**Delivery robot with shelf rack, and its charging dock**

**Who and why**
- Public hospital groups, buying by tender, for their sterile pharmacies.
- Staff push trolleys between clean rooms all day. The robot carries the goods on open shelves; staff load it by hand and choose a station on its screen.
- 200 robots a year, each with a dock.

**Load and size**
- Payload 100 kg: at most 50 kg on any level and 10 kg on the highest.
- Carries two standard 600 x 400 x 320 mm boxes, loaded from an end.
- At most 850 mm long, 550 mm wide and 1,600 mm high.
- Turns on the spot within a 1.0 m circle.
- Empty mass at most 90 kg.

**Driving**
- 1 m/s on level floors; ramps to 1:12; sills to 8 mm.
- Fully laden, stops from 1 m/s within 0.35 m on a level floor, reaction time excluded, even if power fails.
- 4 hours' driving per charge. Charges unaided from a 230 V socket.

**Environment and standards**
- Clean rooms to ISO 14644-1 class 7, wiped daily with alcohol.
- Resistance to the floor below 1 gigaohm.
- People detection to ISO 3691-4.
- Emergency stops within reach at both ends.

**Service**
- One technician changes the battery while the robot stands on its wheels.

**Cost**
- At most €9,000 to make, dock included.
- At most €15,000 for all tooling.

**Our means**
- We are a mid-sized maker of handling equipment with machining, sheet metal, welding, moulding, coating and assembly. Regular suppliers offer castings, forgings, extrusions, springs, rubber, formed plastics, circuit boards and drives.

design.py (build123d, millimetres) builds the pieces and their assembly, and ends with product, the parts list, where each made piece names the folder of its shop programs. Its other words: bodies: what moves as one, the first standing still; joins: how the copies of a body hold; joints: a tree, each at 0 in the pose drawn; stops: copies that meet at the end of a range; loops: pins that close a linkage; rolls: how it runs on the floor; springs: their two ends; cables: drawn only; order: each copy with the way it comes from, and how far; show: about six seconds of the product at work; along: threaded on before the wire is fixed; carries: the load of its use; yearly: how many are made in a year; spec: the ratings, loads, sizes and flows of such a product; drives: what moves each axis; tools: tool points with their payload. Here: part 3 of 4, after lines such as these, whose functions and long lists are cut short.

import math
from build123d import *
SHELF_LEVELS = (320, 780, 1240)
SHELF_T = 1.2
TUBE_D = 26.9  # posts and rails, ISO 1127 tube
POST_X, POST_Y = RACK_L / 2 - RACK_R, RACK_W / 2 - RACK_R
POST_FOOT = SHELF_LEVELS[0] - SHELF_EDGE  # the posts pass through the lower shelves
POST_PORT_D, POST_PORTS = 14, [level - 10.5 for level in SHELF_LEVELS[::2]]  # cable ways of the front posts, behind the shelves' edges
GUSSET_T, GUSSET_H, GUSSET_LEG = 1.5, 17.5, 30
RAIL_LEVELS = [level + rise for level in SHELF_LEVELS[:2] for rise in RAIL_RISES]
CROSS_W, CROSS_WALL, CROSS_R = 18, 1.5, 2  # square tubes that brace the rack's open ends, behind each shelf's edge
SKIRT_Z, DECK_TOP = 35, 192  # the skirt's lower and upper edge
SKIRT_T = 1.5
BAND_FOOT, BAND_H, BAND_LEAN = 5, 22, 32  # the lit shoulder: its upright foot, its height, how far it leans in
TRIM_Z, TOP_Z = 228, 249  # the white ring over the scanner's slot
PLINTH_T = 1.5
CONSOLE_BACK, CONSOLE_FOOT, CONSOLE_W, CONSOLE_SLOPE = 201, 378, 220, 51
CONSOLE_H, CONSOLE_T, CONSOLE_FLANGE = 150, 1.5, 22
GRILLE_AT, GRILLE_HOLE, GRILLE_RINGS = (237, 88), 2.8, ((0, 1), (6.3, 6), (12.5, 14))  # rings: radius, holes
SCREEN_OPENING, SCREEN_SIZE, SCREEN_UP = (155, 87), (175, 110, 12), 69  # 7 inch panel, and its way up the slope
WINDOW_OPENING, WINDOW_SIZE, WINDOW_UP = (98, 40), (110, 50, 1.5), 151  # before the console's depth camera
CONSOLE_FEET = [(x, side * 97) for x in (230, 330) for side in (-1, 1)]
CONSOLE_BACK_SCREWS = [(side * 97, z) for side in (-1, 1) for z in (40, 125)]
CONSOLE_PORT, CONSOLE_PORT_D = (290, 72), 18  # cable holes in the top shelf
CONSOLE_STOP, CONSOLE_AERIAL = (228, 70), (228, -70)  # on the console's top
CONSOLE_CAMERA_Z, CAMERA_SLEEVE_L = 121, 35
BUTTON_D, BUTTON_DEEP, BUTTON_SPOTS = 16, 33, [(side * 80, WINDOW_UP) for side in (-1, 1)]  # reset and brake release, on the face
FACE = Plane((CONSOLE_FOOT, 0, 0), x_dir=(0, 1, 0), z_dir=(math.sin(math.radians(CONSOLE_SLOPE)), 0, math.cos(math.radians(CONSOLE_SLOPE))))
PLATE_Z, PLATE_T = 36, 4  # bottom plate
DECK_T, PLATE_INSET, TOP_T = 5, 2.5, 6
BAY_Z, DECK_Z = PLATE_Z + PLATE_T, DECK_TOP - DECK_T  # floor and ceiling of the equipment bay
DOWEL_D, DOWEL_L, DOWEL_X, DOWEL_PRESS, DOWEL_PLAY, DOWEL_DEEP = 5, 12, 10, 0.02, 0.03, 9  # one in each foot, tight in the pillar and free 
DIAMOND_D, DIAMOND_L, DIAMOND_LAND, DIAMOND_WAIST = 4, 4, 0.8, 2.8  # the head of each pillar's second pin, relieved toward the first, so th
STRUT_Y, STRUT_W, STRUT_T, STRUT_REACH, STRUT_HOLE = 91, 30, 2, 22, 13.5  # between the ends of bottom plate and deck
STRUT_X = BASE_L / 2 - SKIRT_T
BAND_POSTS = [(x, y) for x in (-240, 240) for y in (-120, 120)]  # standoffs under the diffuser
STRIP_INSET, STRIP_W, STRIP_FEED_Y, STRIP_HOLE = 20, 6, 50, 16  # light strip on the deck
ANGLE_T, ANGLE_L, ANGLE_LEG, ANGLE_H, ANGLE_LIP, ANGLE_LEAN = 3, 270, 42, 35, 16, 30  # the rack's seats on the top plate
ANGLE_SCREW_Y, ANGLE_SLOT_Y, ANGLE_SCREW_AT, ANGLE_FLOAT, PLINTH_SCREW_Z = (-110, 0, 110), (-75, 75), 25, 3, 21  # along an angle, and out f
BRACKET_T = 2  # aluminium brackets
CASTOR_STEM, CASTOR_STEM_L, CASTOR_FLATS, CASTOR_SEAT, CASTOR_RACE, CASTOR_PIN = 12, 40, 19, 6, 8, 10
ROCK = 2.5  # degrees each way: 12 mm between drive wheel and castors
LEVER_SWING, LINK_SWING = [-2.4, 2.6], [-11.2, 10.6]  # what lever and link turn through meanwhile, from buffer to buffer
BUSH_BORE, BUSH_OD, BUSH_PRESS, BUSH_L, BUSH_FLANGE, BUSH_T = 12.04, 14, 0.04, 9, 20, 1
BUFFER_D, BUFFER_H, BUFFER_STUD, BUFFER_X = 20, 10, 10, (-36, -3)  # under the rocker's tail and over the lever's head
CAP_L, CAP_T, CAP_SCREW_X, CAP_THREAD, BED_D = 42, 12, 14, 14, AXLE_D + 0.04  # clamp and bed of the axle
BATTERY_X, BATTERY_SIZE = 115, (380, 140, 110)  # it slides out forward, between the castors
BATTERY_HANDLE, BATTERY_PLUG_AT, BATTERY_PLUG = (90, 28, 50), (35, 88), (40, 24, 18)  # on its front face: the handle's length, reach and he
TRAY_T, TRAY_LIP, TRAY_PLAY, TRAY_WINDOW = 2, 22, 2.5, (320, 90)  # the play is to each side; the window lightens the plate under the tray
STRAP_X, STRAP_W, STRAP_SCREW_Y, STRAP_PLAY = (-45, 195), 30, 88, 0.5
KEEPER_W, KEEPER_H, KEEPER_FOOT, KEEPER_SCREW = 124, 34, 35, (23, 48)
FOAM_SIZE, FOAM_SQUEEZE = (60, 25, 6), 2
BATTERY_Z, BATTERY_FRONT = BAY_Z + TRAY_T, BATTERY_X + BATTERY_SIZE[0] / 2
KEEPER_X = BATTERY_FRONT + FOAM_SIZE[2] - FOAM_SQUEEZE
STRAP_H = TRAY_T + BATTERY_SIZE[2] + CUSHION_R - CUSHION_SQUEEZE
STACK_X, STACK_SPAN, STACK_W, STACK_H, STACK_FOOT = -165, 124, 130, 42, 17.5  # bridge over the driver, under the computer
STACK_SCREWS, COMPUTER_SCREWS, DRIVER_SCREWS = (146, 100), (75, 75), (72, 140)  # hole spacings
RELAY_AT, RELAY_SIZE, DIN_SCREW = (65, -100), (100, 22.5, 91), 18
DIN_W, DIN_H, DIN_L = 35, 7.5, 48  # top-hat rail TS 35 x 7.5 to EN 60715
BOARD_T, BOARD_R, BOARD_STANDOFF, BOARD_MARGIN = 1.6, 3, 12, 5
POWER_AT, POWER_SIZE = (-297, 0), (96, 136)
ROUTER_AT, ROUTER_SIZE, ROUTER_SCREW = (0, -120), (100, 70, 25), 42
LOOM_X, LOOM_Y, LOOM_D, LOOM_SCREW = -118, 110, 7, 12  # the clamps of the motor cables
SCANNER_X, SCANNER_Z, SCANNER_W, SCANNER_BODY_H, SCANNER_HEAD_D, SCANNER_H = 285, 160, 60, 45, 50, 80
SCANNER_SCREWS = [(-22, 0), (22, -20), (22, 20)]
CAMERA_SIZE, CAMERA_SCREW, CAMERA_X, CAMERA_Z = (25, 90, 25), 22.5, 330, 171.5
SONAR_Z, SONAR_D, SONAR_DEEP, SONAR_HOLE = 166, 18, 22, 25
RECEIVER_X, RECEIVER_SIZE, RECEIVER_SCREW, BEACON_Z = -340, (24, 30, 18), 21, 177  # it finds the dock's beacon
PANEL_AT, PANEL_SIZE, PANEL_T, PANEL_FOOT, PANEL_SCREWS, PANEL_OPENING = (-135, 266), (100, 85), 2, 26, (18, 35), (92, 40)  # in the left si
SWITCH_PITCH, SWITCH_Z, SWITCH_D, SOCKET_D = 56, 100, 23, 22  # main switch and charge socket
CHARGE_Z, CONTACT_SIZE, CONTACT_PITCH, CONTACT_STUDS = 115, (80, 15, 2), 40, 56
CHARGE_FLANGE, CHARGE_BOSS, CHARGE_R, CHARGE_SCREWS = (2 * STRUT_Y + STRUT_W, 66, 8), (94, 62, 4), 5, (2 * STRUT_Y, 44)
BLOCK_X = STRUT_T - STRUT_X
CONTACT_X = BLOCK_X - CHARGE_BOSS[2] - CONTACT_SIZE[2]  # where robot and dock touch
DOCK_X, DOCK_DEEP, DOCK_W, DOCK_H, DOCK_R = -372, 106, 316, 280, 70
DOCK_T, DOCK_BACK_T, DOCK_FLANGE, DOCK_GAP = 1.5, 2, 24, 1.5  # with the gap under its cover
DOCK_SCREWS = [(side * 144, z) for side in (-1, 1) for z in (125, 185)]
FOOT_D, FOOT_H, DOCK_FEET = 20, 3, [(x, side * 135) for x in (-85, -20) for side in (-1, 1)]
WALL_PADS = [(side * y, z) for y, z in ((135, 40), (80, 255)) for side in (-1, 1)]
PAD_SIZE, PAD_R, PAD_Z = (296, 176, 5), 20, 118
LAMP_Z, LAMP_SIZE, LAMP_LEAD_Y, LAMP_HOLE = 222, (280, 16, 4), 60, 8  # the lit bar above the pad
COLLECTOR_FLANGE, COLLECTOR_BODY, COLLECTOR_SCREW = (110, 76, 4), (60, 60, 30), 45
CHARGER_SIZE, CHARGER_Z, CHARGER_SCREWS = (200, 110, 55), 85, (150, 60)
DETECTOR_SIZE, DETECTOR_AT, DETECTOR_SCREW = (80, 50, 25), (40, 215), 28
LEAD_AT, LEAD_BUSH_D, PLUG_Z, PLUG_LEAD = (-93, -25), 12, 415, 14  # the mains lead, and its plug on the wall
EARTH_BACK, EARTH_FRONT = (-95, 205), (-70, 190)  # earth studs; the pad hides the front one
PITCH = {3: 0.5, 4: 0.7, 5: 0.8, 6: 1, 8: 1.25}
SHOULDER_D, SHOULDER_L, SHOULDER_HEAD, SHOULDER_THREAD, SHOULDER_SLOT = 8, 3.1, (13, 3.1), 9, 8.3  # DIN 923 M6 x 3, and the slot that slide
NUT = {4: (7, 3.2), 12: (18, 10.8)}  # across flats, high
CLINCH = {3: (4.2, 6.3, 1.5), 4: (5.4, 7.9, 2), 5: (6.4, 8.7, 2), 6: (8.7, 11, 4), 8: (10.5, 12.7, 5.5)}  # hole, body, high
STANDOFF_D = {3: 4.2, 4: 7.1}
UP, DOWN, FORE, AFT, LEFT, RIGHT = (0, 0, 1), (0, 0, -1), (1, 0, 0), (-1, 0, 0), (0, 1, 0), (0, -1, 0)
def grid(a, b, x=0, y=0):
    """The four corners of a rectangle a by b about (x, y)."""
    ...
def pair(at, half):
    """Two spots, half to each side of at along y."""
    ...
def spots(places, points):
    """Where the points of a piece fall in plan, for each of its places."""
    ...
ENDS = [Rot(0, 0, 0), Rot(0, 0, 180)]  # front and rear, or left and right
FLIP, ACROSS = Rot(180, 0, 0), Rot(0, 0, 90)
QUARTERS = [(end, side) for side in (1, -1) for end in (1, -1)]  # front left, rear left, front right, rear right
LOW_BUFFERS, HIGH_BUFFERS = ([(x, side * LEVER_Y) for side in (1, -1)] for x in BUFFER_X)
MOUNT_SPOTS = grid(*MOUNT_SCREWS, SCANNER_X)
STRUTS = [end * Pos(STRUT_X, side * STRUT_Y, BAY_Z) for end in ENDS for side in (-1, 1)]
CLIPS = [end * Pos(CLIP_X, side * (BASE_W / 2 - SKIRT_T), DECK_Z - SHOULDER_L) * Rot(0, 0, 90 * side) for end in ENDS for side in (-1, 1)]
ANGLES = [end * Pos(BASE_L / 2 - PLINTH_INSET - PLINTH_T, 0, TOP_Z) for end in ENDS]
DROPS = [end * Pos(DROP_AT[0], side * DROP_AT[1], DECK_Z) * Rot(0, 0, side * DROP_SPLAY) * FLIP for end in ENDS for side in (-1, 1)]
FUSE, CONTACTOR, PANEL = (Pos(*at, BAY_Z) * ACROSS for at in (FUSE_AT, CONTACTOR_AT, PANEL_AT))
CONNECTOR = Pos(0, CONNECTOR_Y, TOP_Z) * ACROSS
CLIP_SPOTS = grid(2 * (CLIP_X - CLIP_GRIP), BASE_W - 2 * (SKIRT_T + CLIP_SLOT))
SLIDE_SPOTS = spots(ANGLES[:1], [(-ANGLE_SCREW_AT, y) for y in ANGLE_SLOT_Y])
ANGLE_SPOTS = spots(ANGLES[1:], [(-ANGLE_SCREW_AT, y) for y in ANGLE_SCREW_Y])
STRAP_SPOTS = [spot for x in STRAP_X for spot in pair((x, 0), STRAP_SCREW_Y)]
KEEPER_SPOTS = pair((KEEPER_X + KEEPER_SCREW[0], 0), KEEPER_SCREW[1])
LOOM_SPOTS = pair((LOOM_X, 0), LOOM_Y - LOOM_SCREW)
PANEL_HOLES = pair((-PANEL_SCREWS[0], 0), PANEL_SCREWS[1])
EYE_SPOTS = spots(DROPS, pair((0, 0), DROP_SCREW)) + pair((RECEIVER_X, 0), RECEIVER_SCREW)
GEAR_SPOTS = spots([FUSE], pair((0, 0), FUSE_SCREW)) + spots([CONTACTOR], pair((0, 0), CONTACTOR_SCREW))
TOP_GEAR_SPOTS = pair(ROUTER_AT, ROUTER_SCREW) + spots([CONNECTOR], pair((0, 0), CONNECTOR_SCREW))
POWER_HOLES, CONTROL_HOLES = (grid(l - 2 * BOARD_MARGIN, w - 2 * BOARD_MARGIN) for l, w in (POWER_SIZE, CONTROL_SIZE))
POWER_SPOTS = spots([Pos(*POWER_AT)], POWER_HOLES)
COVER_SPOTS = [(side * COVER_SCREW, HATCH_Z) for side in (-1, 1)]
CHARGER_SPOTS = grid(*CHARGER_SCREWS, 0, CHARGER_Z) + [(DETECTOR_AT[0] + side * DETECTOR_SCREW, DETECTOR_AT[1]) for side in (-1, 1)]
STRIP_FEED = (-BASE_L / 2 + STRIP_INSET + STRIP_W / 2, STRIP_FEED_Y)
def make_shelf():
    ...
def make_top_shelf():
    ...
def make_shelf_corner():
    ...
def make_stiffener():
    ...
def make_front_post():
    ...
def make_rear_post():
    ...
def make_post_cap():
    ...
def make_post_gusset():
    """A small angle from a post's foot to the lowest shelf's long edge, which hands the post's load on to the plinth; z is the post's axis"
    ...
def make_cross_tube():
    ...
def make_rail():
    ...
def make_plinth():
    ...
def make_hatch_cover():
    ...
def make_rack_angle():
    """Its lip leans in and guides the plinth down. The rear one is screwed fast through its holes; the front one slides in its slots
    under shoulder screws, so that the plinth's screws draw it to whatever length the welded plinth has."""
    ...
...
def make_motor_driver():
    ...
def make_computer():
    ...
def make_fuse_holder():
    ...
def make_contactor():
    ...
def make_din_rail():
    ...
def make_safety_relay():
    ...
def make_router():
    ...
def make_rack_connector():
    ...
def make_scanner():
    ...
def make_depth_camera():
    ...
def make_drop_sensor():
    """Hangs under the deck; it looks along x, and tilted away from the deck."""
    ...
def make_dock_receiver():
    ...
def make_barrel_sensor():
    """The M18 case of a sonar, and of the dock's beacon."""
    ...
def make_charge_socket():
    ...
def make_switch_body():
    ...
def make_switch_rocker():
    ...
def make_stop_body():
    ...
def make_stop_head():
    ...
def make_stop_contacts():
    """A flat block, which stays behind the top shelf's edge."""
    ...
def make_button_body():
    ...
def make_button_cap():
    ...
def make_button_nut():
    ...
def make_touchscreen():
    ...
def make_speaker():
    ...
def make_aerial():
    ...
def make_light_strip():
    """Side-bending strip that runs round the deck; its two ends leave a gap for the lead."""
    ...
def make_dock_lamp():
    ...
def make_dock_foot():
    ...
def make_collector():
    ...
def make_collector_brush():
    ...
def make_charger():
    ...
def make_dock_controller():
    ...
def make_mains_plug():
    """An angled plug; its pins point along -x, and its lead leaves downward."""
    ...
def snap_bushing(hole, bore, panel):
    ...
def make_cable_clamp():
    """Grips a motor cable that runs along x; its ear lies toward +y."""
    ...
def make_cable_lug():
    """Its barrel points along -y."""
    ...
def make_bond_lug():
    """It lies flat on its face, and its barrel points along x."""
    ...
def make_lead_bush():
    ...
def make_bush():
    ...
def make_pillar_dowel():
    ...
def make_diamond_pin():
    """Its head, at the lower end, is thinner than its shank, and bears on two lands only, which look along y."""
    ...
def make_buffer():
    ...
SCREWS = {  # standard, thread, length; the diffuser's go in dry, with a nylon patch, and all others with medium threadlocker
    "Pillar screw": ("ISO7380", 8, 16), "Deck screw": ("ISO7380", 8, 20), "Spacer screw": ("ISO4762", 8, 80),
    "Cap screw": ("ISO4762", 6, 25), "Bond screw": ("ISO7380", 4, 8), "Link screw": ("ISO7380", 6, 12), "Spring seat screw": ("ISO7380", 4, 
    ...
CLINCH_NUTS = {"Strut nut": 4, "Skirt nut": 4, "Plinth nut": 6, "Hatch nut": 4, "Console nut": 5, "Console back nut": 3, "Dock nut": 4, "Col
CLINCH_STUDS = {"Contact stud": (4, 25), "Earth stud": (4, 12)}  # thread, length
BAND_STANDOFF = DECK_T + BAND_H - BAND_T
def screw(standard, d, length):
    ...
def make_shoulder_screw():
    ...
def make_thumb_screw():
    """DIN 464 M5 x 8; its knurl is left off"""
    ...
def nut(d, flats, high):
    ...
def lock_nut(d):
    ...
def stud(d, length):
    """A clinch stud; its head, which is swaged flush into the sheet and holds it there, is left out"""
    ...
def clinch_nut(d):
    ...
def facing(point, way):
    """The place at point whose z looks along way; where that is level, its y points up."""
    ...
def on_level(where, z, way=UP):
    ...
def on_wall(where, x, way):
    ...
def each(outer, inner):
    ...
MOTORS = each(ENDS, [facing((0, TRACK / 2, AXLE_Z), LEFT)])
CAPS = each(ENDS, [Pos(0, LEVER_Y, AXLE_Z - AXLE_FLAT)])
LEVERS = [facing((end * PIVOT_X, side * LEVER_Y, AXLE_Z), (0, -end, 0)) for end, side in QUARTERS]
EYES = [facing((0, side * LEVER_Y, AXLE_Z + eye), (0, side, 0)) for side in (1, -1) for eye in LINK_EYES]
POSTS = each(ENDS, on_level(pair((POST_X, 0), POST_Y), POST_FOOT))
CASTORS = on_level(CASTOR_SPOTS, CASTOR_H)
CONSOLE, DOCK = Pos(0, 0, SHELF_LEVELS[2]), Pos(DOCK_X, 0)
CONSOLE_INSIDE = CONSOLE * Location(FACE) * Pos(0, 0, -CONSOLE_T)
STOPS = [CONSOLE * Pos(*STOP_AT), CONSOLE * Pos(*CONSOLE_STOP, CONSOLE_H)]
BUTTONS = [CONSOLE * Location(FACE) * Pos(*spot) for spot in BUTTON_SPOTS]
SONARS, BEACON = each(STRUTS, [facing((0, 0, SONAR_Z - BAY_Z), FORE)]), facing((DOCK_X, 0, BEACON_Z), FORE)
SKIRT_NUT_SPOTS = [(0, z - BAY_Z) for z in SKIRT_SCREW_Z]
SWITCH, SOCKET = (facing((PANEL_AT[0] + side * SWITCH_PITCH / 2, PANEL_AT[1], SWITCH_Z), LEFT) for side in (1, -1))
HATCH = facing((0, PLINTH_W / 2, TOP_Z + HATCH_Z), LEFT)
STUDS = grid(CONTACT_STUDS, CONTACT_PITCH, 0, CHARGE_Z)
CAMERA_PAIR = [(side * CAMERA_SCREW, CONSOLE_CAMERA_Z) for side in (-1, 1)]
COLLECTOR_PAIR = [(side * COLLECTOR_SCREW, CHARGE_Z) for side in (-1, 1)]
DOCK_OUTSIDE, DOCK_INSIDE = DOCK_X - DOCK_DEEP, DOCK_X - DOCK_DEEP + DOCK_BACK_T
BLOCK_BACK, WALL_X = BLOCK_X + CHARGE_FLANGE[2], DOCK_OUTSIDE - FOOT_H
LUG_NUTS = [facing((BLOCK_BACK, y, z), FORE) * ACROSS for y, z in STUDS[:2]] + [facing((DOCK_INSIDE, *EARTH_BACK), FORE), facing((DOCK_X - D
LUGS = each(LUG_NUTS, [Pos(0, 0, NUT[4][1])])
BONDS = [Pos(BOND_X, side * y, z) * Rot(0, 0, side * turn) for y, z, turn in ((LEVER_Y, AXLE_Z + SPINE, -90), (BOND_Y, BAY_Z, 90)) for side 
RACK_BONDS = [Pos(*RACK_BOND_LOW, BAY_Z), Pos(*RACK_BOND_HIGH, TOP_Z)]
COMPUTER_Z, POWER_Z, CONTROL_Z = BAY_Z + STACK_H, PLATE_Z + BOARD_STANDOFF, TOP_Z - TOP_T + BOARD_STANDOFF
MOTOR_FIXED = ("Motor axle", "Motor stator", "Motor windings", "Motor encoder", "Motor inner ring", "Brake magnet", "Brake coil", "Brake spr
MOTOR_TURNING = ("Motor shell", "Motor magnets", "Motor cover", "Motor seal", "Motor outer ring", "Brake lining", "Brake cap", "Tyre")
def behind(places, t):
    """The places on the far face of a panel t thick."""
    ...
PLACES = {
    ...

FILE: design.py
    "Buffer": on_level(LOW_BUFFERS, BAY_Z) + on_level(HIGH_BUFFERS, DECK_Z, DOWN), "Clamp cap": CAPS, "Cap screw": each(CAPS, on_level([(-CAP_SCREW_X, 0), (CAP_SCREW_X, 0)], -CAP_T, DOWN)),
    "Bond lug": BONDS + RACK_BONDS, "Bond screw": each(BONDS + RACK_BONDS, [Pos(0, 0, PALM_T)]),

    "Battery tray": [Pos(BATTERY_X, 0, BAY_Z)], "Battery": [Pos(BATTERY_X, 0, BATTERY_Z)], "Battery plug": [Pos(0, 0, BATTERY_Z) * facing((BATTERY_FRONT, *BATTERY_PLUG_AT), FORE)],
    "Battery strap": [Pos(x, 0, BAY_Z) for x in STRAP_X], "Battery cushion": [Pos(x, 0, BAY_Z + STRAP_H) for x in STRAP_X], "Strap screw": on_level(STRAP_SPOTS, BAY_Z + TRAY_T),
    "Battery keeper": [Pos(KEEPER_X, 0, BAY_Z)], "Foam strip": [facing((KEEPER_X, 0, BAY_Z + KEEPER_H - 2 - FOAM_SIZE[1] / 2), AFT)], "Thumb screw": on_level(KEEPER_SPOTS, BAY_Z + TRAY_T),
    "Cable clamp": [Pos(LOOM_X, -LOOM_Y, BAY_Z), Pos(LOOM_X, LOOM_Y, BAY_Z) * ENDS[1]], "Cable clamp screw": on_level(LOOM_SPOTS, BAY_Z + EAR_T),
    "Motor driver": [Pos(STACK_X, 0, BAY_Z)], "Driver screw": on_level(grid(*DRIVER_SCREWS, STACK_X), BAY_Z + EAR_T),
    "Electronics bracket": [Pos(STACK_X, 0, BAY_Z)], "Bracket screw": on_level(grid(*STACK_SCREWS, STACK_X), BAY_Z + BRACKET_T),
    "Computer": [Pos(STACK_X, 0, COMPUTER_Z)], "Computer screw": on_level(grid(*COMPUTER_SCREWS, STACK_X), COMPUTER_Z - BRACKET_T, DOWN),
    "Fuse holder": [FUSE], "Contactor": [CONTACTOR], "Switchgear screw": on_level(GEAR_SPOTS, BAY_Z + EAR_T),
    "DIN rail": [Pos(*RELAY_AT, BAY_Z)], "Rail screw": on_level(pair(RELAY_AT, DIN_SCREW), BAY_Z + 1), "Safety relay": [Pos(*RELAY_AT, BAY_Z + DIN_H)],
    "Power board": [Pos(*POWER_AT, POWER_Z)], "Power board standoff": on_level(POWER_SPOTS, PLATE_Z), "Power board screw": on_level(POWER_SPOTS, POWER_Z + BOARD_T),
    "Control board": [Pos(0, 0, CONTROL_Z)], "Control board standoff": on_level(CONTROL_HOLES, TOP_Z - TOP_T), "Control board screw": on_level(CONTROL_HOLES, CONTROL_Z + BOARD_T),
    "Router": [Pos(*ROUTER_AT, TOP_Z)], "Rack connector": [CONNECTOR], "Router screw": on_level(TOP_GEAR_SPOTS, TOP_Z + EAR_T),
    "Drop sensor": DROPS, "Dock receiver": [Pos(RECEIVER_X, 0, DECK_Z) * ENDS[1] * FLIP], "Sensor screw": on_level(EYE_SPOTS, DECK_Z - EAR_T, DOWN),

    "Sensor mount": [Pos(SCANNER_X, 0, DECK_Z)], "Mount screw": on_level(MOUNT_SPOTS, DECK_Z - BRACKET_T, DOWN),
    "Scanner": [Pos(SCANNER_X, 0, SCANNER_Z)], "Scanner screw": on_level(spots([Pos(SCANNER_X, 0)], SCANNER_SCREWS), SCANNER_Z - BRACKET_T, DOWN),
    "Depth camera": [facing((CAMERA_X, 0, CAMERA_Z), FORE), CONSOLE * facing((CONSOLE_BACK + CONSOLE_T + CAMERA_SLEEVE_L, 0, CONSOLE_CAMERA_Z), FORE)],
    "Camera screw": on_wall([(side * CAMERA_SCREW, CAMERA_Z) for side in (-1, 1)], CAMERA_X - BRACKET_T, AFT),
    "Skirt window": [facing((STRUT_X, 0, CAMERA_Z), FORE)], "Window": [CONSOLE_INSIDE * Pos(0, WINDOW_UP)],

    "Front skirt": [ENDS[0]], "Rear skirt": [ENDS[1]], "Skirt bracket": CLIPS,
    "Skirt nut": each(STRUTS, on_wall(SKIRT_NUT_SPOTS, -STRUT_T, AFT)), "Skirt screw": each(STRUTS, on_wall(SKIRT_NUT_SPOTS, SKIRT_T, FORE)),
    "Skirt shoulder screw": on_level(CLIP_SPOTS, DECK_Z, DOWN), "Sonar": SONARS, "Sonar nut": behind(SONARS, STRUT_T),
    "Switch panel": [PANEL], "Panel screw": on_level(spots([PANEL], PANEL_HOLES), BAY_Z + PANEL_T), "Main switch": [SWITCH], "Main switch rocker": [SWITCH],
    "Charge socket": [SOCKET], "Charge socket nut": behind([SOCKET], PANEL_T),
    "Charging block": [facing((BLOCK_X, 0, CHARGE_Z), AFT)], "Charging block screw": on_wall(grid(*CHARGE_SCREWS, 0, CHARGE_Z), -STRUT_X, AFT),
    "Charging plate": on_wall([(0, CHARGE_Z + side * CONTACT_PITCH / 2) for side in (-1, 1)], CONTACT_X, AFT),
    "Contact stud": on_wall(sorted(STUDS, key=lambda spot: spot[1]), CONTACT_X, FORE), "Contact nut": on_wall(STUDS[2:], BLOCK_BACK, FORE),
    "Lug nut": LUG_NUTS, "Cable lug": LUGS, "Lug lock nut": each(LUGS, [Pos(0, 0, LUG_T)]),
    "Light strip": [Pos(0, 0, DECK_TOP)], "Light diffuser": [Pos(0, 0, DECK_TOP)], "Deck bushing": [Pos(*STRIP_FEED, DECK_TOP)],
    "Diffuser standoff": on_level(BAND_POSTS, DECK_Z), "Diffuser screw": on_level(BAND_POSTS, DECK_TOP + BAND_H),

    "Rack angle": ANGLES, "Angle screw": on_level(ANGLE_SPOTS, TOP_Z + ANGLE_T), "Angle shoulder screw": on_level(SLIDE_SPOTS, TOP_Z),
    "Plinth nut": each(ANGLES, on_wall([(y, PLINTH_SCREW_Z) for y in ANGLE_SCREW_Y], -ANGLE_T, AFT)),
    "Plinth screw": each(ANGLES, on_wall([(y, PLINTH_SCREW_Z) for y in ANGLE_SCREW_Y], PLINTH_T, FORE)),
    "Hatch cover": [HATCH], "Hatch nut": behind([HATCH * Pos(x, 0) for x, _ in COVER_SPOTS], PLINTH_T), "Hatch screw": [HATCH * Pos(x, 0, PLINTH_T) for x, _ in COVER_SPOTS],
    "Plinth": [Pos(0, 0, TOP_Z)], "Shelf": [Pos(0, 0, z) for z in SHELF_LEVELS[:2]], "Top shelf": [CONSOLE],
    "Shelf corner": [Pos(i * POST_X, j * POST_Y, z) * Rot(0, 0, 90 * k) for z in SHELF_LEVELS for k, (i, j) in enumerate(((1, 1), (-1, 1), (-1, -1), (1, -1)))],
    "Stiffener": [Pos(0, 0, z - SHELF_T) * FLIP for z in SHELF_LEVELS],
    "Cross tube": [Pos(side * POST_X, 0, z - SHELF_T - CROSS_W / 2) * Rot(0, 0, 90) for z in SHELF_LEVELS for side in (1, -1)],
    "Front post": POSTS[:2], "Rear post": POSTS[2:], "Post cap": POSTS,
    "Post gusset": each(ENDS, [facing((POST_X, side * POST_Y, POST_FOOT + GUSSET_H / 2), (0, 0, side)) for side in (-1, 1)]),
    "Post bushing": on_wall([(side * POST_Y, z) for side in (-1, 1) for z in POST_PORTS], POST_X - TUBE_D / 2, AFT),
    "Rail": [Pos(0, side * POST_Y, z) for z in RAIL_LEVELS for side in (-1, 1)],
    "Grommet": on_level(pair((CONSOLE_PORT[0], 0), CONSOLE_PORT[1]), SHELF_LEVELS[2]),
    "Stop button": STOPS, "Stop button head": STOPS, "Stop button contacts": STOPS, "Stop button nut": behind(STOPS[:1], SHELF_T) + behind(STOPS[1:], CONSOLE_T),

    "Console hood": [CONSOLE], "Console back": [CONSOLE * Pos(CONSOLE_BACK, 0)], "Touchscreen": [CONSOLE_INSIDE * Pos(0, SCREEN_UP)],
    "Push button": BUTTONS, "Push button cap": BUTTONS, "Push button nut": each(BUTTONS, [Pos(0, 0, -BUTTON_NUT_Z[1] - CONSOLE_T)]),
    "Speaker": [CONSOLE * facing((GRILLE_AT[0], CONSOLE_T - CONSOLE_W / 2, GRILLE_AT[1]), RIGHT)],
    "Aerial": [CONSOLE * Pos(*CONSOLE_AERIAL, CONSOLE_H)], "Aerial nut": [CONSOLE * Pos(*CONSOLE_AERIAL, CONSOLE_H - CONSOLE_T) * FLIP],
    "Console nut": each([CONSOLE], on_level(CONSOLE_FEET, CONSOLE_T)), "Console screw": each([CONSOLE], on_level(CONSOLE_FEET, -SHELF_T, DOWN)),
    "Console back nut": each([CONSOLE], on_wall(CONSOLE_BACK_SCREWS, CONSOLE_BACK + 2 * CONSOLE_T, FORE)),
    "Console back screw": each([CONSOLE], on_wall(CONSOLE_BACK_SCREWS, CONSOLE_BACK, AFT)),
    "Camera sleeve": each([CONSOLE], on_wall(CAMERA_PAIR, CONSOLE_BACK + CONSOLE_T, FORE)), "Console camera screw": each([CONSOLE], on_wall(CAMERA_PAIR, CONSOLE_BACK, AFT)),

    "Dock cover": [DOCK], "Dock front": [DOCK], "Dock back": [DOCK], "Dock pad": [facing((DOCK_X, 0, PAD_Z), FORE)],
    "Dock nut": on_wall(DOCK_SCREWS, DOCK_INSIDE + DOCK_T, FORE), "Dock screw": on_wall(DOCK_SCREWS, DOCK_OUTSIDE, AFT),
    "Collector": [facing((DOCK_X, 0, CHARGE_Z), FORE)], "Collector brush": on_wall([(0, CHARGE_Z + side * CONTACT_PITCH / 2) for side in (-1, 1)], DOCK_X, FORE),
    "Collector nut": on_wall(COLLECTOR_PAIR, DOCK_X - DOCK_T, AFT), "Collector screw": on_wall(COLLECTOR_PAIR, DOCK_X + COLLECTOR_FLANGE[2], FORE),
    "Charger": [facing((DOCK_INSIDE, 0, CHARGER_Z), FORE)], "Dock controller": on_wall([DETECTOR_AT], DOCK_INSIDE, FORE),
    "Charger screw": on_wall(CHARGER_SPOTS, DOCK_OUTSIDE, AFT),
    "Earth stud": [facing((DOCK_OUTSIDE, *EARTH_BACK), FORE), facing((DOCK_X, *EARTH_FRONT), AFT)],
    "Dock foot": each([DOCK], on_level(DOCK_FEET, FOOT_H)) + on_wall(WALL_PADS, DOCK_OUTSIDE, FORE),
    "Beacon": [BEACON], "Beacon nut": behind([BEACON], DOCK_T), "Dock lamp": [facing((DOCK_X, 0, LAMP_Z), FORE)],
    "Lead bush": [DOCK * Pos(*LEAD_AT, DOCK_H)], "Mains plug": [Pos(WALL_X, LEAD_AT[1], PLUG_Z)],
}


def placed(name, piece):
    return [place * piece for place in PLACES[name]]


def screws(name):
    return placed(name, screw(*SCREWS[name]))


def clinched(name):
    return placed(name, clinch_nut(CLINCH_NUTS[name]))


if __name__ == "__main__":
    assembly = Compound(children=[
        *placed("Bottom plate", make_bottom_plate()),  # Bottom plate
        *placed("Deck", make_deck()),  # Deck
        *placed("Top plate", make_top_plate()),  # Top plate
        *placed("Trim ring", make_trim_ring()),  # Trim ring
        *placed("Pillar", make_pillar()),  # Pillar
        *placed("Pillar dowel", make_pillar_dowel()),  # Pillar dowel
        *placed("Diamond pin", make_diamond_pin()),  # Diamond pin
        *screws("Pillar screw"),  # Pillar screw
        *screws("Deck screw"),  # Deck screw
        *placed("Spacer", make_spacer()),  # Spacer
        *screws("Spacer screw"),  # Spacer screw
        *placed("Spacer nut", clinch_nut(8)),  # Spacer nut
        *placed("Cable duct", make_cable_duct()),  # Cable duct
        *placed("End strut", make_end_strut()),  # End strut
        *clinched("Strut nut"),  # Strut nut
        *screws("Strut screw"),  # Strut screw
        *screws("Strut top screw"),  # Strut top screw
        *placed("Castor mount", make_castor_mount()),  # Castor mount
        *placed("Castor hood", make_castor_hood()),  # Castor hood
        *placed("Castor wheel", make_castor_wheel()),  # Castor wheel
        *placed("Castor nut", lock_nut(CASTOR_STEM)),  # Castor nut
        *placed("Motor axle", make_motor_axle()),  # Motor axle
        *placed("Motor stator", make_motor_stator()),  # Motor stator
        *placed("Motor windings", make_motor_windings()),  # Motor windings
        *placed("Motor encoder", make_motor_encoder()),  # Motor encoder
        *placed("Motor inner ring", make_motor_inner_ring()),  # Motor inner ring
        *placed("Motor shell", make_motor_shell()),  # Motor shell
        *placed("Motor magnets", make_motor_magnets()),  # Motor magnets
        *placed("Motor cover", make_motor_cover()),  # Motor cover
        *placed("Motor seal", make_motor_seal()),  # Motor seal
        *placed("Motor outer ring", make_motor_outer_ring()),  # Motor outer ring
        *placed("Brake magnet", make_brake_magnet()),  # Brake magnet
        *placed("Brake coil", make_brake_coil()),  # Brake coil
        *placed("Brake spring", make_brake_spring()),  # Brake spring
        *placed("Brake armature", make_brake_armature()),  # Brake armature
        *placed("Brake circlip", make_brake_circlip()),  # Brake circlip
        *placed("Brake lining", make_brake_lining()),  # Brake lining
        *placed("Brake cap", make_brake_cap()),  # Brake cap
        *placed("Tyre", make_tyre()),  # Tyre
        *placed("Rocker", make_rocker()),  # Rocker
        *placed("Castor lever", make_castor_lever()),  # Castor lever
        *placed("Pivot pin", make_pivot_pin()),  # Pivot pin
        *placed("Pivot bush", make_bush()),  # Pivot bush
        *placed("Link plate", make_link_plate()),  # Link plate
        *placed("Link pin", make_link_pin()),  # Link pin
        *placed("Link bush", make_bush()),  # Link bush
        *screws("Link screw"),  # Link screw
        *placed("Suspension spring", make_suspension_spring()),  # Suspension spring
        *placed("Spring seat", make_spring_seat()),  # Spring seat
        *screws("Spring seat screw"),  # Spring seat screw
        *placed("Buffer", make_buffer()),  # Buffer
        *placed("Clamp cap", make_clamp_cap()),  # Clamp cap
        *screws("Cap screw"),  # Cap screw
        *placed("Bond lug", make_bond_lug()),  # Bond lug
        *screws("Bond screw"),  # Bond screw
        *placed("Battery tray", make_battery_tray()),  # Battery tray
        *placed("Battery", make_battery()),  # Battery
        *placed("Battery plug", make_battery_plug()),  # Battery plug
        *placed("Battery strap", make_battery_strap()),  # Battery strap
        *placed("Battery cushion", make_battery_cushion()),  # Battery cushion
        *screws("Strap screw"),  # Strap screw
        *placed("Battery keeper", make_battery_keeper()),  # Battery keeper
        *placed("Foam strip", make_foam_strip()),  # Foam strip
        *placed("Thumb screw", make_thumb_screw()),  # Thumb screw
        *placed("Cable clamp", make_cable_clamp()),  # Cable clamp
        *screws("Cable clamp screw"),  # Cable clamp screw
        *placed("Motor driver", make_motor_driver()),  # Motor driver
        *screws("Driver screw"),  # Driver screw
        *placed("Electronics bracket", make_electronics_bracket()),  # Electronics bracket
        *screws("Bracket screw"),  # Bracket screw
        *placed("Computer", make_computer()),  # Computer
        *screws("Computer screw"),  # Computer screw
        *placed("Fuse holder", make_fuse_holder()),  # Fuse holder
        *placed("Contactor", make_contactor()),  # Contactor
        *screws("Switchgear screw"),  # Switchgear screw
        *placed("DIN rail", make_din_rail()),  # DIN rail
        *screws("Rail screw"),  # Rail screw
        *placed("Safety relay", make_safety_relay()),  # Safety relay
        *placed("Power board", make_power_board()),  # Power board
        *placed("Power board standoff", ring(1.5, STANDOFF_D[3] / 2, 0, BOARD_STANDOFF)),  # Power board standoff
        *screws("Power board screw"),  # Power board screw
        *placed("Control board", make_control_board()),  # Control board
        *placed("Control board standoff", ring(1.5, STANDOFF_D[3] / 2, 0, BOARD_STANDOFF)),  # Control board standoff
        *screws("Control board screw"),  # Control board screw
        *placed("Router", make_router()),  # Router
        *placed("Rack connector", make_rack_connector()),  # Rack connector
        *screws("Router screw"),  # Router screw
        *placed("Drop sensor", make_drop_sensor()),  # Drop sensor
        *placed("Dock receiver", make_dock_receiver()),  # Dock receiver
        *screws("Sensor screw"),  # Sensor screw
        *placed("Sensor mount", make_sensor_mount()),  # Sensor mount
        *screws("Mount screw"),  # Mount screw
        *placed("Scanner", make_scanner()),  # Scanner
        *screws("Scanner screw"),  # Scanner screw
        *placed("Depth camera", make_depth_camera()),  # Depth camera
        *screws("Camera screw"),  # Camera screw
        *placed("Window", make_window()),  # Window
        *placed("Skirt window", make_skirt_window()),  # Skirt window
        *placed("Front skirt", make_front_skirt()),  # Front skirt
        *placed("Rear skirt", make_rear_skirt()),  # Rear skirt
        *placed("Skirt bracket", make_skirt_bracket()),  # Skirt bracket
        *clinched("Skirt nut"),  # Skirt nut
        *screws("Skirt screw"),  # Skirt screw
        *placed("Skirt shoulder screw", make_shoulder_screw()),  # Skirt shoulder screw
        *placed("Sonar", make_barrel_sensor()),  # Sonar
        *placed("Sonar nut", nut(SONAR_D, 24, 4)),  # Sonar nut
        *placed("Switch panel", make_switch_panel()),  # Switch panel
        *screws("Panel screw"),  # Panel screw
        *placed("Main switch", make_switch_body()),  # Main switch
        *placed("Main switch rocker", make_switch_rocker()),  # Main switch rocker
        *placed("Charge socket", make_charge_socket()),  # Charge socket
        *placed("Charge socket nut", nut(SOCKET_D, 27, 4)),  # Charge socket nut
        *placed("Charging block", make_charging_block()),  # Charging block
        *screws("Charging block screw"),  # Charging block screw
        *placed("Charging plate", make_charging_plate()),  # Charging plate
        *placed("Contact stud", stud(*CLINCH_STUDS["Contact stud"])),  # Contact stud
        *placed("Contact nut", lock_nut(4)),  # Contact nut
        *placed("Lug nut", nut(4, *NUT[4])),  # Lug nut
        *placed("Cable lug", make_cable_lug()),  # Cable lug
        *placed("Lug lock nut", lock_nut(4)),  # Lug lock nut
        *placed("Light strip", make_light_strip()),  # Light strip
        *placed("Light diffuser", make_light_diffuser()),  # Light diffuser
        *placed("Deck bushing", snap_bushing(STRIP_HOLE, 13, DECK_T)),  # Deck bushing
        *placed("Diffuser standoff", ring(2, STANDOFF_D[4] / 2, 0, BAND_STANDOFF)),  # Diffuser standoff
        *screws("Diffuser screw"),  # Diffuser screw
        *placed("Rack angle", make_rack_angle()),  # Rack angle
        *screws("Angle screw"),  # Angle screw
        *placed("Angle shoulder screw", make_shoulder_screw()),  # Angle shoulder screw
        *clinched("Plinth nut"),  # Plinth nut
        *screws("Plinth screw"),  # Plinth screw
        *placed("Plinth", make_plinth()),  # Plinth
        *placed("Hatch cover", make_hatch_cover()),  # Hatch cover
        *clinched("Hatch nut"),  # Hatch nut
        *screws("Hatch screw"),  # Hatch screw
        *placed("Shelf", make_shelf()),  # Shelf
        *placed("Top shelf", make_top_shelf()),  # Top shelf
        *placed("Shelf corner", make_shelf_corner()),  # Shelf corner
        *placed("Stiffener", make_stiffener()),  # Stiffener
        *placed("Cross tube", make_cross_tube()),  # Cross tube
        *placed("Front post", make_front_post()),  # Front post
        *placed("Rear post", make_rear_post()),  # Rear post
        *placed("Post cap", make_post_cap()),  # Post cap
        *placed("Post gusset", make_post_gusset()),  # Post gusset
        *placed("Post bushing", snap_bushing(POST_PORT_D, 12, 3.8)),  # Post bushing
        *placed("Rail", make_rail()),  # Rail
        *placed("Grommet", snap_bushing(CONSOLE_PORT_D, 15, SHELF_T)),  # Grommet
        *placed("Stop button", make_stop_body()),  # Stop button
        *placed("Stop button head", make_stop_head()),  # Stop button head
        *placed("Stop button contacts", make_stop_contacts()),  # Stop button contacts
        *placed("Stop button nut", nut(22, 27, 6)),  # Stop button nut
        *placed("Console hood", make_console_hood()),  # Console hood
        *placed("Console back", make_console_back()),  # Console back
        *placed("Touchscreen", make_touchscreen()),  # Touchscreen
        *placed("Push button", make_button_body()),  # Push button
        *placed("Push button cap", make_button_cap()),  # Push button cap
        *placed("Push button nut", make_button_nut()),  # Push button nut
        *placed("Speaker", make_speaker()),  # Speaker
        *placed("Aerial", make_aerial()),  # Aerial
        *placed("Aerial nut", nut(6, 8, 2)),  # Aerial nut
        *clinched("Console nut"),  # Console nut
        *screws("Console screw"),  # Console screw
        *clinched("Console back nut"),  # Console back nut
        *screws("Console back screw"),  # Console back screw
        *placed("Camera sleeve", ring(1.6, 3, 0, CAMERA_SLEEVE_L)),  # Camera sleeve
        *screws("Console camera screw"),  # Console camera screw
        *placed("Dock cover", make_dock_cover()),  # Dock cover
        *placed("Dock front", make_dock_front()),  # Dock front
        *placed("Dock back", make_dock_back()),  # Dock back
        *placed("Dock pad", make_dock_pad()),  # Dock pad
        *clinched("Dock nut"),  # Dock nut
        *screws("Dock screw"),  # Dock screw
        *placed("Collector", make_collector()),  # Collector
        *placed("Collector brush", make_collector_brush()),  # Collector brush
        *clinched("Collector nut"),  # Collector nut
        *screws("Collector screw"),  # Collector screw
        *placed("Charger", make_charger()),  # Charger
        *placed("Dock controller", make_dock_controller()),  # Dock controller
        *screws("Charger screw"),  # Charger screw
        *placed("Earth stud", stud(*CLINCH_STUDS["Earth stud"])),  # Earth stud
        *placed("Dock foot", make_dock_foot()),  # Dock foot
        *placed("Beacon", make_barrel_sensor()),  # Beacon
        *placed("Beacon nut", nut(SONAR_D, 24, 4)),  # Beacon nut
        *placed("Dock lamp", make_dock_lamp()),  # Dock lamp

        *placed("Lead bush", make_lead_bush()),  # Lead bush
        *placed("Mains plug", make_mains_plug()),  # Mains plug
    ])


# ---------------------------------------------------------------- The product

def every(*names):
    """All copies of these pieces."""
    return [f"{name}-{k + 1}" for name in names for k in range(len(PLACES[name]))]


def share(k, parts, *names):
    """The copies of these pieces that belong to the k-th of so many like assemblies."""
    return [copy for name in names for count in [len(PLACES[name]) // parts] for copy in every(name)[k * count:(k + 1) * count]]


def joined(guests, hosts, how):
    """Each host takes an equal run of the guests."""
    return [[guest, hosts[k * len(hosts) // len(guests)], how] for k, guest in enumerate(guests)]


def put(copies, way, travel=30):
    return {"put": copies, "from": list(way), "travel": travel}


def aside(name, first, steps):
    return {"group": name, "steps": [{"put": first}, *steps]}


def made(name, material, finish, **more):
    return {name: {"folder": name.lower().replace(" ", "_"), "material": material, "finish": finish, **more}}


def bought(name, material, finish, grams, **more):
    return {"bought": name, "material": material, "finish": finish, "grams": grams, **more}


def tapped(d, where, start=0, end=8):
    return [{"male": False, "d": d, "pitch": PITCH[d], "from": [x, y, start], "to": [x, y, end]} for x, y in where]


def thread(male, d, pitch, start, end):
    return [{"male": male, "d": d, "pitch": pitch, "from": [0, 0, start], "to": [0, 0, end]}]


def cable(d, colour, corners, body="chassis", first=None):
    """A cable in straight runs between corners, which it rounds at over three diameters; its first end may lie on another body."""
    points = [Vector(corner) for corner in corners]
    ways = [(b - a).normalized() for a, b in zip(points, points[1:])]
    through = [(points[0], ways[0])]
    for corner, before, after in zip(points[1:], ways, ways[1:]):
        back = 3.15 * d * math.tan(math.radians(before.get_angle(after)) / 2)
        through += [(corner - before * back, before), (corner + after * back, after)]
    through.append((points[-1], ways[-1]))
    return {"d": d, "finish": f"{colour} rubber", "through": [[first if first and k < 3 else body, [round(v, 2) for v in point], [round(v, 3) for v in way]] for k, (point, way) in enumerate(through)]}


STEEL, STAINLESS, SHEET, ALLOY, BAR = "mild steel S235", "stainless steel 304", "steel DC01", "aluminium 5052-H32", "aluminium 6061-T6"
BRUSHED, WHITE, BLACK, DARK = "stainless steel", "white paint", "black plastic", "dark grey paint"
MOTOR = "hub motor 5.5 inch, brushless 36 V 200 W, 6.5 N m, N38SH magnets, Hall sensors and 4096-count encoder, static-dissipative tyre, with spring-applied brake 10 N m, 36 V 15 W"
CASTOR = "twin castor for mobile robots, polyurethane wheels 100, stem M12 x 40, 100 kg"
BATTERY = "LiFePO4 battery pack 38.4 V 25 Ah with BMS protection board, thermistor, RS485 gauge, handle and latching 50 A plug"
STOP = "short-bodied latching emergency stop switch for a 22.3 hole, mushroom 40, 2 NC contacts"
BUTTON = "panel push button 16 mm, momentary, flush, 3 A"
ROCKER = "snap-in rocker switch for a 23 hole, 48 V DC 10 A"
SONAR = "ultrasonic sensor M18, 2 m, 12 V 0.3 W, RS485 and a normally closed switching output"
BEAM = "infrared docking beacon M18, three coded beams, 12 V 0.5 W"
CHARGE_SOCKET = "charging socket M22, 3 poles, 10 A"
AERIAL = "stub aerial 2.4 and 5 GHz with bulkhead socket"
COLLECTOR = "sprung charging contact block with a sensing switch, 2 poles, 60 V 20 A"
SIDES = ("left", "right")
CORNERS = ("front left", "rear left", "front right", "rear right")

PIECES = {
    **made("Bottom plate", STEEL, DARK), **made("Deck", ALLOY, "aluminium"), **made("Top plate", ALLOY, WHITE), **made("Trim ring", ALLOY, WHITE),
    **made("Pillar", BAR, "aluminium"), **made("Spacer", BAR, "black anodised aluminium"), **made("Cable duct", "acetal (POM)", BLACK),
    **made("Rocker", BAR, "aluminium"), **made("Castor lever", BAR, "aluminium"), **made("Clamp cap", STEEL, "zinc steel"),
    **made("Link plate", STEEL, "zinc steel"), **made("Link pin", "stainless steel 303", BRUSHED), **made("Pivot pin", "hardened shaft steel", "ground steel"),
    **made("Suspension spring", "spring steel", "zinc steel"), **made("Spring seat", "acetal (POM)", BLACK),
    **made("Battery tray", SHEET, DARK), **made("Battery strap", SHEET, "zinc steel"), **made("Battery keeper", SHEET, "zinc steel"),
    **made("End strut", SHEET, "zinc steel"), **made("Switch panel", SHEET, WHITE), **made("Skirt window", "acrylic", "clear"),
    **made("Electronics bracket", ALLOY, "aluminium"), **made("Sensor mount", ALLOY, "aluminium"),
    **made("Power board", "FR4", "green"), **made("Control board", "FR4", "green"),
    **made("Front skirt", SHEET, WHITE), **made("Rear skirt", SHEET, WHITE), **made("Skirt bracket", SHEET, WHITE),
    **made("Window", "acrylic", "clear"), **made("Charging block", "acetal (POM)", BLACK), **made("Charging plate", "copper", "nickel"),
    **made("Light diffuser", "PC", "#b4d2ff plastic"), **made("Rack angle", STEEL, "zinc steel"),
    **{name: entry for piece in ("Plinth", "Hatch cover", "Shelf", "Top shelf", "Shelf corner", "Stiffener", "Cross tube", "Front post", "Rear post", "Post cap", "Post gusset", "Rail",
                                 "Console hood", "Console back") for name, entry in made(piece, STAINLESS, BRUSHED).items()},
    **made("Dock cover", SHEET, WHITE), **made("Dock front", SHEET, WHITE), **made("Dock back", SHEET, "zinc steel"), **made("Dock pad", "rubber EPDM", "black rubber"),

    "Motor axle": bought(MOTOR, "steel", "steel", 110), "Motor stator": bought(MOTOR, "electrical steel", "steel", 910),
    "Motor windings": bought(MOTOR, "copper", "copper", 525), "Motor encoder": bought(MOTOR, "FR4", "green", 20),
    "Motor magnets": bought(MOTOR, "neodymium", "nickel", 220), "Motor shell": bought(MOTOR, "steel", "black paint", 700),
    "Motor cover": bought(MOTOR, "aluminium", "black paint", 110), "Motor seal": bought(MOTOR, "rubber", "black rubber", 3),
    "Motor inner ring": bought(MOTOR, "bearing steel", "steel", 10), "Motor outer ring": bought(MOTOR, "bearing steel", "steel", 22),
    "Tyre": bought(MOTOR, "polyurethane", "#2a2a2e plastic", 240),
    "Brake magnet": bought(MOTOR, "steel", "zinc steel", 490), "Brake coil": bought(MOTOR, "copper", "copper", 150), "Brake spring": bought(MOTOR, "spring steel", "steel", 1.3),
    "Brake armature": bought(MOTOR, "steel", "steel", 255), "Brake lining": bought(MOTOR, "phenolic", "brown plastic", 13), "Brake cap": bought(MOTOR, "aluminium", "black paint", 53),
    "Brake circlip": bought(MOTOR, "spring steel", "blackened steel", 0.8),
    "Castor mount": bought(CASTOR, "zinc steel", "zinc steel", 155, threads=thread(True, CASTOR_STEM, 1.75, 0, CASTOR_STEM_L)),
    "Castor hood": bought(CASTOR, "pa6", BLACK, 125), "Castor wheel": bought(CASTOR, "polyurethane", "grey plastic", 115),
    **{name: bought("flanged composite bush 12 x 14 x 9, flange 20, steel-backed with PTFE lining, ISO 3547", "steel", "tin", 4) for name in ("Pivot bush", "Link bush")},
    "Pillar dowel": {"bought": f"ISO2338 {DOWEL_D}x{DOWEL_L}"},
    "Diamond pin": bought(f"diamond locating pin, press-fit shank {DOWEL_D} x {DOWEL_L - DIAMOND_L}, small head {DIAMOND_D} x {DIAMOND_L} with lands {DIAMOND_LAND} wide", "steel", "ground steel", 1.4),
    "Spacer nut": bought("self-clinching nut M8 for a 10.5 hole", "steel", "zinc steel", 3.5, threads=thread(False, 8, PITCH[8], -0.9, CLINCH[8][2])),
    "Buffer": bought("rubber buffer 20 x 10, type D, one stud M6 x 10", "rubber NR", "black rubber", 9, threads=thread(True, 6, 1, -BUFFER_STUD, 0)),
    **{name: bought("slotted shoulder screw DIN 923 M6 x 3", "steel", "zinc steel", 6, threads=thread(True, 6, 1, -SHOULDER_THREAD, 0)) for name in ("Skirt shoulder screw", "Angle shoulder screw")},
    "Thumb screw": bought("knurled thumb screw M5 x 8, with collar, head 20 x 11.5", "steel", "zinc steel", 15, threads=thread(True, 5, 0.8, -8, 0)),
    "Battery": bought(BATTERY, "plastic", "#1f62c4 plastic", 9500), "Battery plug": bought(BATTERY, "pa6", BLACK, 45),
    "Foam strip": bought("self-adhesive foam tape 25 x 6", "foam", "black foam", 1.4),
    "Battery cushion": bought("self-adhesive half-round EPDM sponge strip 20 x 10 with a slip coat, 80 long", "foam", "black foam", 3),
    "Motor driver": bought("two-channel servo driver 24-48 V, 15 A rated, 30 A peak, CAN, with its own logic supply", "aluminium", "black paint", 450),
    "Computer": bought("fanless computer 12 V 25 W", "aluminium", DARK, 900, threads=tapped(4, grid(*COMPUTER_SCREWS))),
    "Fuse holder": bought("MIDI fuse holder with fuse 30 A 58 V", "pa6", BLACK, 55),
    "Contactor": bought("DC contactor 60 V 50 A with mirror contact, coil 12 V 3 W", "pa6", BLACK, 150),
    "DIN rail": bought("DIN rail TS 35 x 7.5, 48 long", "zinc steel", "zinc steel", 15),
    "Safety relay": bought("configurable safety relay 12 V 2 W: four two-channel inputs, monitored reset, feedback loop, instant and delayed contacts", "pa6", "yellow plastic", 170),
    "Router": bought("wireless router module 12 V 4 W", "aluminium", DARK, 220),
    "Rack connector": bought("keyed connector pair, 24 poles and coax, with flange", "pa6", "grey plastic", 70),
    "Drop sensor": bought("time-of-flight drop sensor with its lens at 25 degrees, 1 m, 12 V 0.2 W, RS485", "abs", BLACK, 10),
    "Dock receiver": bought("infrared docking receiver, 12 V 0.2 W, RS485", "abs", BLACK, 16),
    "Scanner": bought("safety laser scanner 905 nm, 270 degrees, 25 m, with protective-field outputs, 12 V 4 W", "aluminium", "black paint", 250, threads=tapped(3, SCANNER_SCREWS)),
    "Depth camera": bought("depth camera 79 x 63 degrees, USB 5 V 2 W", "aluminium", "black paint", 75, threads=tapped(3, [(-CAMERA_SCREW, 0), (CAMERA_SCREW, 0)])),
    "Sonar": bought(SONAR, "pbt", BLACK, 12, threads=thread(True, SONAR_D, 1, -SONAR_DEEP, 0)), "Sonar nut": bought(SONAR, "pbt", BLACK, 1, threads=thread(False, SONAR_D, 1, 0, 4)),
    "Main switch": bought(ROCKER, "pa6", BLACK, 6), "Main switch rocker": bought(ROCKER, "pc", BLACK, 2.5),
    "Charge socket": bought(CHARGE_SOCKET, "pa6", BLACK, 16, threads=thread(True, SOCKET_D, 1, -SONAR_DEEP, 0)),
    "Charge socket nut": bought(CHARGE_SOCKET, "pa6", BLACK, 2, threads=thread(False, SOCKET_D, 1, 0, 4)),
    "Light strip": bought("blue side-bending LED strip 6 x 6, 12 V 10 W, 2.2 m, self-adhesive", "pvc", "#3c6bff plastic", 100),
    "Stop button": bought(STOP, "pa6", "yellow plastic", 14, threads=thread(True, 22, 1.5, -13, -0.5)), "Stop button head": bought(STOP, "pa6", "red plastic", 14),
    "Stop button nut": bought(STOP, "pa6", "grey plastic", 4, threads=thread(False, 22, 1.5, 0, 6)), "Stop button contacts": bought(STOP, "pa6", "grey plastic", 9),
    "Push button": bought(BUTTON, STAINLESS, BRUSHED, 13.7, threads=thread(True, BUTTON_D, 1, 0, -BUTTON_THREAD)), "Push button cap": bought(BUTTON, STAINLESS, BRUSHED, 2.3),
    "Push button nut": bought(BUTTON, "nickel brass", "nickel", 2.4, threads=thread(False, BUTTON_D, 1, *BUTTON_NUT_Z[::-1])),
    "Touchscreen": bought("7 inch touchscreen with USB hub and amplifier, 12 V 5 W", "glass", "black glass", 280),
    "Speaker": bought("loudspeaker 40 mm, 8 ohm, 1 W", "zinc steel", "black paint", 11),
    "Aerial": bought(AERIAL, "abs", BLACK, 12, threads=thread(True, 6, 0.75, -11, 0)), "Aerial nut": bought(AERIAL, "brass", "brass", 0.45, threads=thread(False, 6, 0.75, 0, 2)),
    "Grommet": bought("snap-in cable bushing, hole 18, bore 15", "pa6", BLACK, 0.8),
    "Post bushing": bought("snap-in cable bushing, hole 14, bore 12", "pa6", BLACK, 0.5), "Deck bushing": bought("snap-in cable bushing, hole 16, bore 13", "pa6", BLACK, 0.8),
    "Cable clamp": bought("raised cable clamp for 7 mm, screw M4", "pa6", BLACK, 2.7), "Cable lug": bought("crimp lug M4 for 1.5 mm2", "copper", "tin", 0.8),
    "Bond lug": bought("bare ring terminal 2.5 mm2, M4", "copper", "tin", 1.2),
    "Camera sleeve": bought("spacer sleeve 3.2 x 6 x 35", "aluminium", "aluminium", 2),
    "Collector": bought(COLLECTOR, "pa6", BLACK, 140), "Collector brush": bought(COLLECTOR, "copper", "copper", 45),
    "Charger": bought("enclosed battery charger 230 V to 43.8 V 8 A, with mains fuse", "aluminium", "aluminium", 1300, threads=tapped(4, grid(*CHARGER_SCREWS))),
    "Dock controller": bought("output relay 48 V 10 A, worked by the contact block's switch, with 12 V for beacon and lamp", "abs", "grey plastic", 90, threads=tapped(4, [(-DETECTOR_SCREW, 0), (DETECTOR_SCREW, 0)])),
    "Beacon": bought(BEAM, "pbt", BLACK, 12, threads=thread(True, SONAR_D, 1, -SONAR_DEEP, 0)), "Beacon nut": bought(BEAM, "pbt", BLACK, 1, threads=thread(False, SONAR_D, 1, 0, 4)),
    "Dock lamp": bought("cyan LED light bar 280 x 16, 12 V 2 W, self-adhesive", "pc", "#46d8ff plastic", 22), "Dock foot": {"bought": f"FOOT {FOOT_D}x{FOOT_H}"},
    "Lead bush": bought("strain relief bushing, hole 12, round cord 6", "pa6", BLACK, 1), "Mains plug": bought("angled earthed mains plug 10 A on a cord 3 x 0.75 mm2", "pvc", BLACK, 35),
    **{name: {"bought": f"{standard} M{d}x{length}"} for name, (standard, d, length) in SCREWS.items()},
    **{name: {"bought": f"CLINCH M{d}"} for name, d in CLINCH_NUTS.items()},
    **{name: {"bought": f"STANDOFF M3x{BOARD_STANDOFF}"} for name in ("Power board standoff", "Control board standoff")},
    "Diffuser standoff": {"bought": f"STANDOFF M4x{BAND_STANDOFF}"}, "Lug nut": {"bought": "ISO4032 M4"},
    **{name: {"bought": f"STUD M{d}x{length}"} for name, (d, length) in CLINCH_STUDS.items()},
    **{name: {"bought": f"ISO10511 M{d}"} for name, d in (("Castor nut", CASTOR_STEM), ("Contact nut", 4), ("Lug lock nut", 4))},
}

SHELVES, UPRIGHTS, SKIRTS = every("Shelf", "Top shelf"), every("Front post", "Rear post"), every("Front skirt", "Rear skirt")
ARMS = [copy for k in range(2) for copy in share(k, 2, "Rocker", "Castor lever")]
JOINS = [
    # TIG welds of the rack, ground and passivated; the shelves' cut edges are deburred
    *joined(every("Shelf corner"), SHELVES, "weld"), *joined(every("Stiffener"), SHELVES, "weld"), ["Plinth-1", "Shelf-1", "weld"],
    *[[post, shelf, "weld"] for post in UPRIGHTS for shelf in SHELVES], *joined(every("Post cap"), UPRIGHTS, "weld"),
    *[[host, gusset, "weld"] for post, gusset in zip(UPRIGHTS, every("Post gusset")) for host in (post, SHELVES[0])],
    *[[rail, post, "weld"] for k, rail in enumerate(every("Rail")) for post in (UPRIGHTS[k % 2], UPRIGHTS[3 - k % 2])],
    *[[tube, post, "weld"] for k, tube in enumerate(every("Cross tube")) for post in (UPRIGHTS[:2], UPRIGHTS[2:])[k % 2]],
    *[join for hosts in (SHELVES, every("Stiffener")) for join in joined(every("Cross tube"), hosts, "weld")], *joined(share(0, 3, "Cross tube"), every("Plinth"), "weld"),
    # TIG round the top plate and the dock's front; spot welds in the skirts and the battery's tray
    ["Trim ring-1", "Top plate-1", "weld"], ["Dock front-1", "Dock cover-1", "weld"], *joined(every("Skirt bracket"), SKIRTS, "weld"), ["Battery tray-1", "Bottom plate-1", "weld"],
    # Clinch parts, bushes, dowels and pivot pins are pressed in
    *[join for guests, hosts in (
        (("Strut nut",), "End strut"), (("Skirt nut",), "End strut"), (("Plinth nut",), "Rack angle"), (("Hatch nut",), "Plinth"),
        (("Console nut", "Console back nut"), "Console hood"), (("Dock nut",), "Dock cover"),
        (("Collector nut",), "Dock front"), (("Power board standoff",), "Bottom plate"), (("Control board standoff",), "Top plate"), (("Diffuser standoff", "Spacer nut"), "Deck"),
        (("Contact stud",), "Charging plate"), (("Pivot bush",), "Pillar"), (("Pillar dowel",), "Pillar"),
        (("Diamond pin",), "Pillar")) for join in joined(every(*guests), every(hosts), "press")],
    *joined(every("Pivot pin"), ARMS, "press"), *joined(every("Link bush"), ARMS, "press"), *joined(every("Earth stud"), every("Dock back", "Dock front"), "press"),
    ["Foam strip-1", "Battery keeper-1", "glue"], *joined(every("Battery cushion"), every("Battery strap"), "glue"), ["Light strip-1", "Deck-1", "glue"], ["Skirt window-1", "Front skirt-1", "glue"],
    *joined(every("Window", "Touchscreen", "Speaker"), every("Console hood"), "glue"),
    *joined(every("Dock pad", "Dock lamp"), every("Dock front"), "glue"), *joined(every("Dock foot"), every("Dock back"), "glue"),
    *joined(every("Grommet"), every("Top shelf"), "snap"), *joined(every("Post bushing"), every("Front post"), "snap"), ["Deck bushing-1", "Deck-1", "snap"],
    ["Safety relay-1", "DIN rail-1", "snap"], ["Main switch-1", "Switch panel-1", "snap"], ["Lead bush-1", "Dock cover-1", "snap"],
]

DOCK_PIECES = ("Dock cover", "Dock front", "Dock back", "Dock pad", "Dock nut", "Dock screw", "Collector", "Collector brush", "Collector nut", "Collector screw",
               "Charger", "Dock controller", "Charger screw", "Earth stud", "Dock foot", "Beacon", "Beacon nut", "Dock lamp", "Lead bush", "Mains plug")
BODIES, JOINTS = {"chassis": ["Bottom plate-1"]}, []


def joint(name, kind, on, copies, at, axis, **more):
    BODIES[name] = copies
    JOINTS.append({"name": name, "type": kind, "on": on, "moves": name, "at": list(at), "axis": list(axis), **more})


def perch(k, on_arm, *names):
    """The spring seat or its screw at the k-th spring's arm, or at its other end: a rocker lies over its spring, and a lever under it."""
    return share(2 * k + (k + on_arm) % 2, 8, *names)


ARM_NAMES = [f"{side} {arm}" for side in SIDES for arm in ("rocker", "lever")]
for k, side in enumerate(SIDES):
    front, rear = ([ARMS[j], *share(j, 4, "Pivot pin", "Link bush", "Castor mount", "Castor nut"), *perch(j, True, "Spring seat", "Spring seat screw")] for j in (2 * k, 2 * k + 1))
    joint(f"{side} rocker", "hinge", "chassis", front + share(k, 2, "Clamp cap", "Cap screw", *MOTOR_FIXED) + share(k, 6, "Bond lug", "Bond screw"), LEVERS[2 * k].position, LEFT, range=[-ROCK, ROCK])
    joint(f"{side} lever", "hinge", "chassis", rear, LEVERS[2 * k + 1].position, LEFT, range=LEVER_SWING)
    joint(f"{side} link", "hinge", f"{side} rocker", share(k, 2, "Link plate", "Link pin", "Link screw"), EYES[2 * k].position, LEFT, range=LINK_SWING)
    joint(f"{side} wheel", "hinge", f"{side} rocker", share(k, 2, *MOTOR_TURNING), MOTORS[k].position, LEFT)
for k, corner in enumerate(CORNERS):
    joint(f"{corner} swivel", "hinge", ARM_NAMES[k], share(k, 4, "Castor hood"), CASTORS[k].position, UP)
    for wheel, letter in zip(share(k, 4, "Castor wheel"), "ab"):
        joint(f"{corner} castor {letter}", "hinge", f"{corner} swivel", [wheel], (CASTORS[k] * Pos(CASTOR_AXLE)).position, LEFT)
for name, place, cap in zip(("reset", "brake release"), BUTTONS, every("Push button cap")):
    joint(f"{name} button", "slide", "chassis", [cap], (place * Pos(0, 0, BUTTON_HEAD_H)).position, -FACE.z_dir, range=[0, BUTTON_TRAVEL])
TRIP = 700
joint("dock", "slide", "chassis", every(*DOCK_PIECES) + share(1, 2, "Lug nut", "Cable lug", "Lug lock nut"), (CONTACT_X, 0, CHARGE_Z), AFT, range=[0, TRIP], loose=True)


def perch_steps(springs, on_arm, way):
    return [put([copy for k in springs for copy in perch(k, on_arm, name)], way, 15) for name in ("Spring seat", "Spring seat screw")]


def pillar_steps(k):
    """Each bush goes into the slot, and is drawn into its seat from there. The press holds the diamond pin by its flats, with its lands square to the line of the two pins."""
    mine = lambda *names: share(k, 4, *names)
    return aside(f"pillar {k + 1}", mine("Pillar"), [
        *[{"put": [bush], "path": [[0, way * BUSH_L, 0], [40, way * BUSH_L, 0]]} for bush, way in zip(mine("Pivot bush"), (1, -1))], put(mine("Pillar dowel", "Diamond pin"), DOWN, 12)])


def arm_steps(k):
    """A rocker or lever with its bushes, spring seat and castor."""
    mine, out = lambda *names: share(k, 4, *names), QUARTERS[k][1]
    return aside(ARM_NAMES[k], [ARMS[k]], [
        *[put([bush], (0, way, 0), 12) for bush, way in zip(mine("Link bush"), (out, -out))], *perch_steps([k], True, (DOWN, UP)[k % 2]),
        put(mine("Castor mount", "Castor hood", "Castor wheel"), DOWN, 45), put(mine("Castor nut"), UP, 25)])


def running_gear_steps(k):
    """One side is linked up on the bench, gets its motor and its two pillars, and is set on the bottom plate whole, between its springs."""
    mine, side, out, inward = lambda *names: share(k, 2, *names), SIDES[k], (LEFT, RIGHT)[k], (RIGHT, LEFT)[k]
    (outer, inner), link_screws, (low, high) = mine("Link plate"), mine("Link screw"), mine("Suspension spring")
    return [
        arm_steps(2 * k), arm_steps(2 * k + 1), pillar_steps(2 * k), pillar_steps(2 * k + 1),
        aside(f"{side} link", [outer], [put(mine("Link pin"), inward), put(link_screws[::2], out, 15)]),
        aside(f"{side} gear", [f"@{side} rocker"], [
            put([f"@{side} link"], out), put([f"@{side} lever"], inward, 50), put([inner], inward), put(link_screws[1::2], inward, 15),
            put(mine(*MOTOR_FIXED, *MOTOR_TURNING), DOWN, 20), put(mine("Clamp cap"), DOWN, 20), put(mine("Cap screw"), DOWN, 30),
            *[put([f"@pillar {2 * k + j}"], UP, 90) for j in (1, 2)], put(mine("Pivot pin"), out, 65)]),
        put([low], UP, 15), put([f"@{side} gear"], UP, 200), put([high], UP, 15)]


def strut_steps(k):
    mine, out, inward = lambda *names: share(k, 4, *names), (FORE, AFT)[k // 2], (AFT, FORE)[k // 2]
    return [aside(f"strut {k + 1}", mine("End strut"), [
        *[put([nut], way, 8) for nut, way in zip(mine("Strut nut"), (UP, DOWN))], put(mine("Skirt nut"), inward, 8), put(mine("Sonar"), out), put(mine("Sonar nut"), inward)]),
        put([f"@strut {k + 1}"], UP)]


def skirt_steps(k, *fittings):
    mine, name, out = lambda *names: share(k, 2, *names), ("front skirt", "rear skirt")[k], (FORE, AFT)[k]
    return [aside(name, [SKIRTS[k]], [put(mine("Skirt bracket"), UP, 45), *fittings]), put([f"@{name}"], out, 370), put(mine("Skirt screw"), out, 12)]


def lug_steps(k, parts, way):
    return [put(share(k, parts, name), way, 15) for name in ("Lug nut", "Cable lug", "Lug lock nut")]


def stop_steps(k):
    """Nut and contacts come in from behind, and then up."""
    return [put(share(k, 2, "Stop button", "Stop button head"), UP, 20),
            *[{"put": share(k, 2, name), "path": [[0, 0, -25], [-100, 0, -25]]} for name in ("Stop button nut", "Stop button contacts")]]


def shelf_group(k):
    return aside(f"shelf {k + 1}", [SHELVES[k]], [put(share(k, 3, "Shelf corner"), DOWN), put(share(k, 3, "Cross tube"), DOWN), put(share(k, 3, "Stiffener"), DOWN)])


INTO_CONSOLE, BEHIND_BUTTON = tuple(-FACE.z_dir), FACE.z_dir * -BUTTON_DEEP
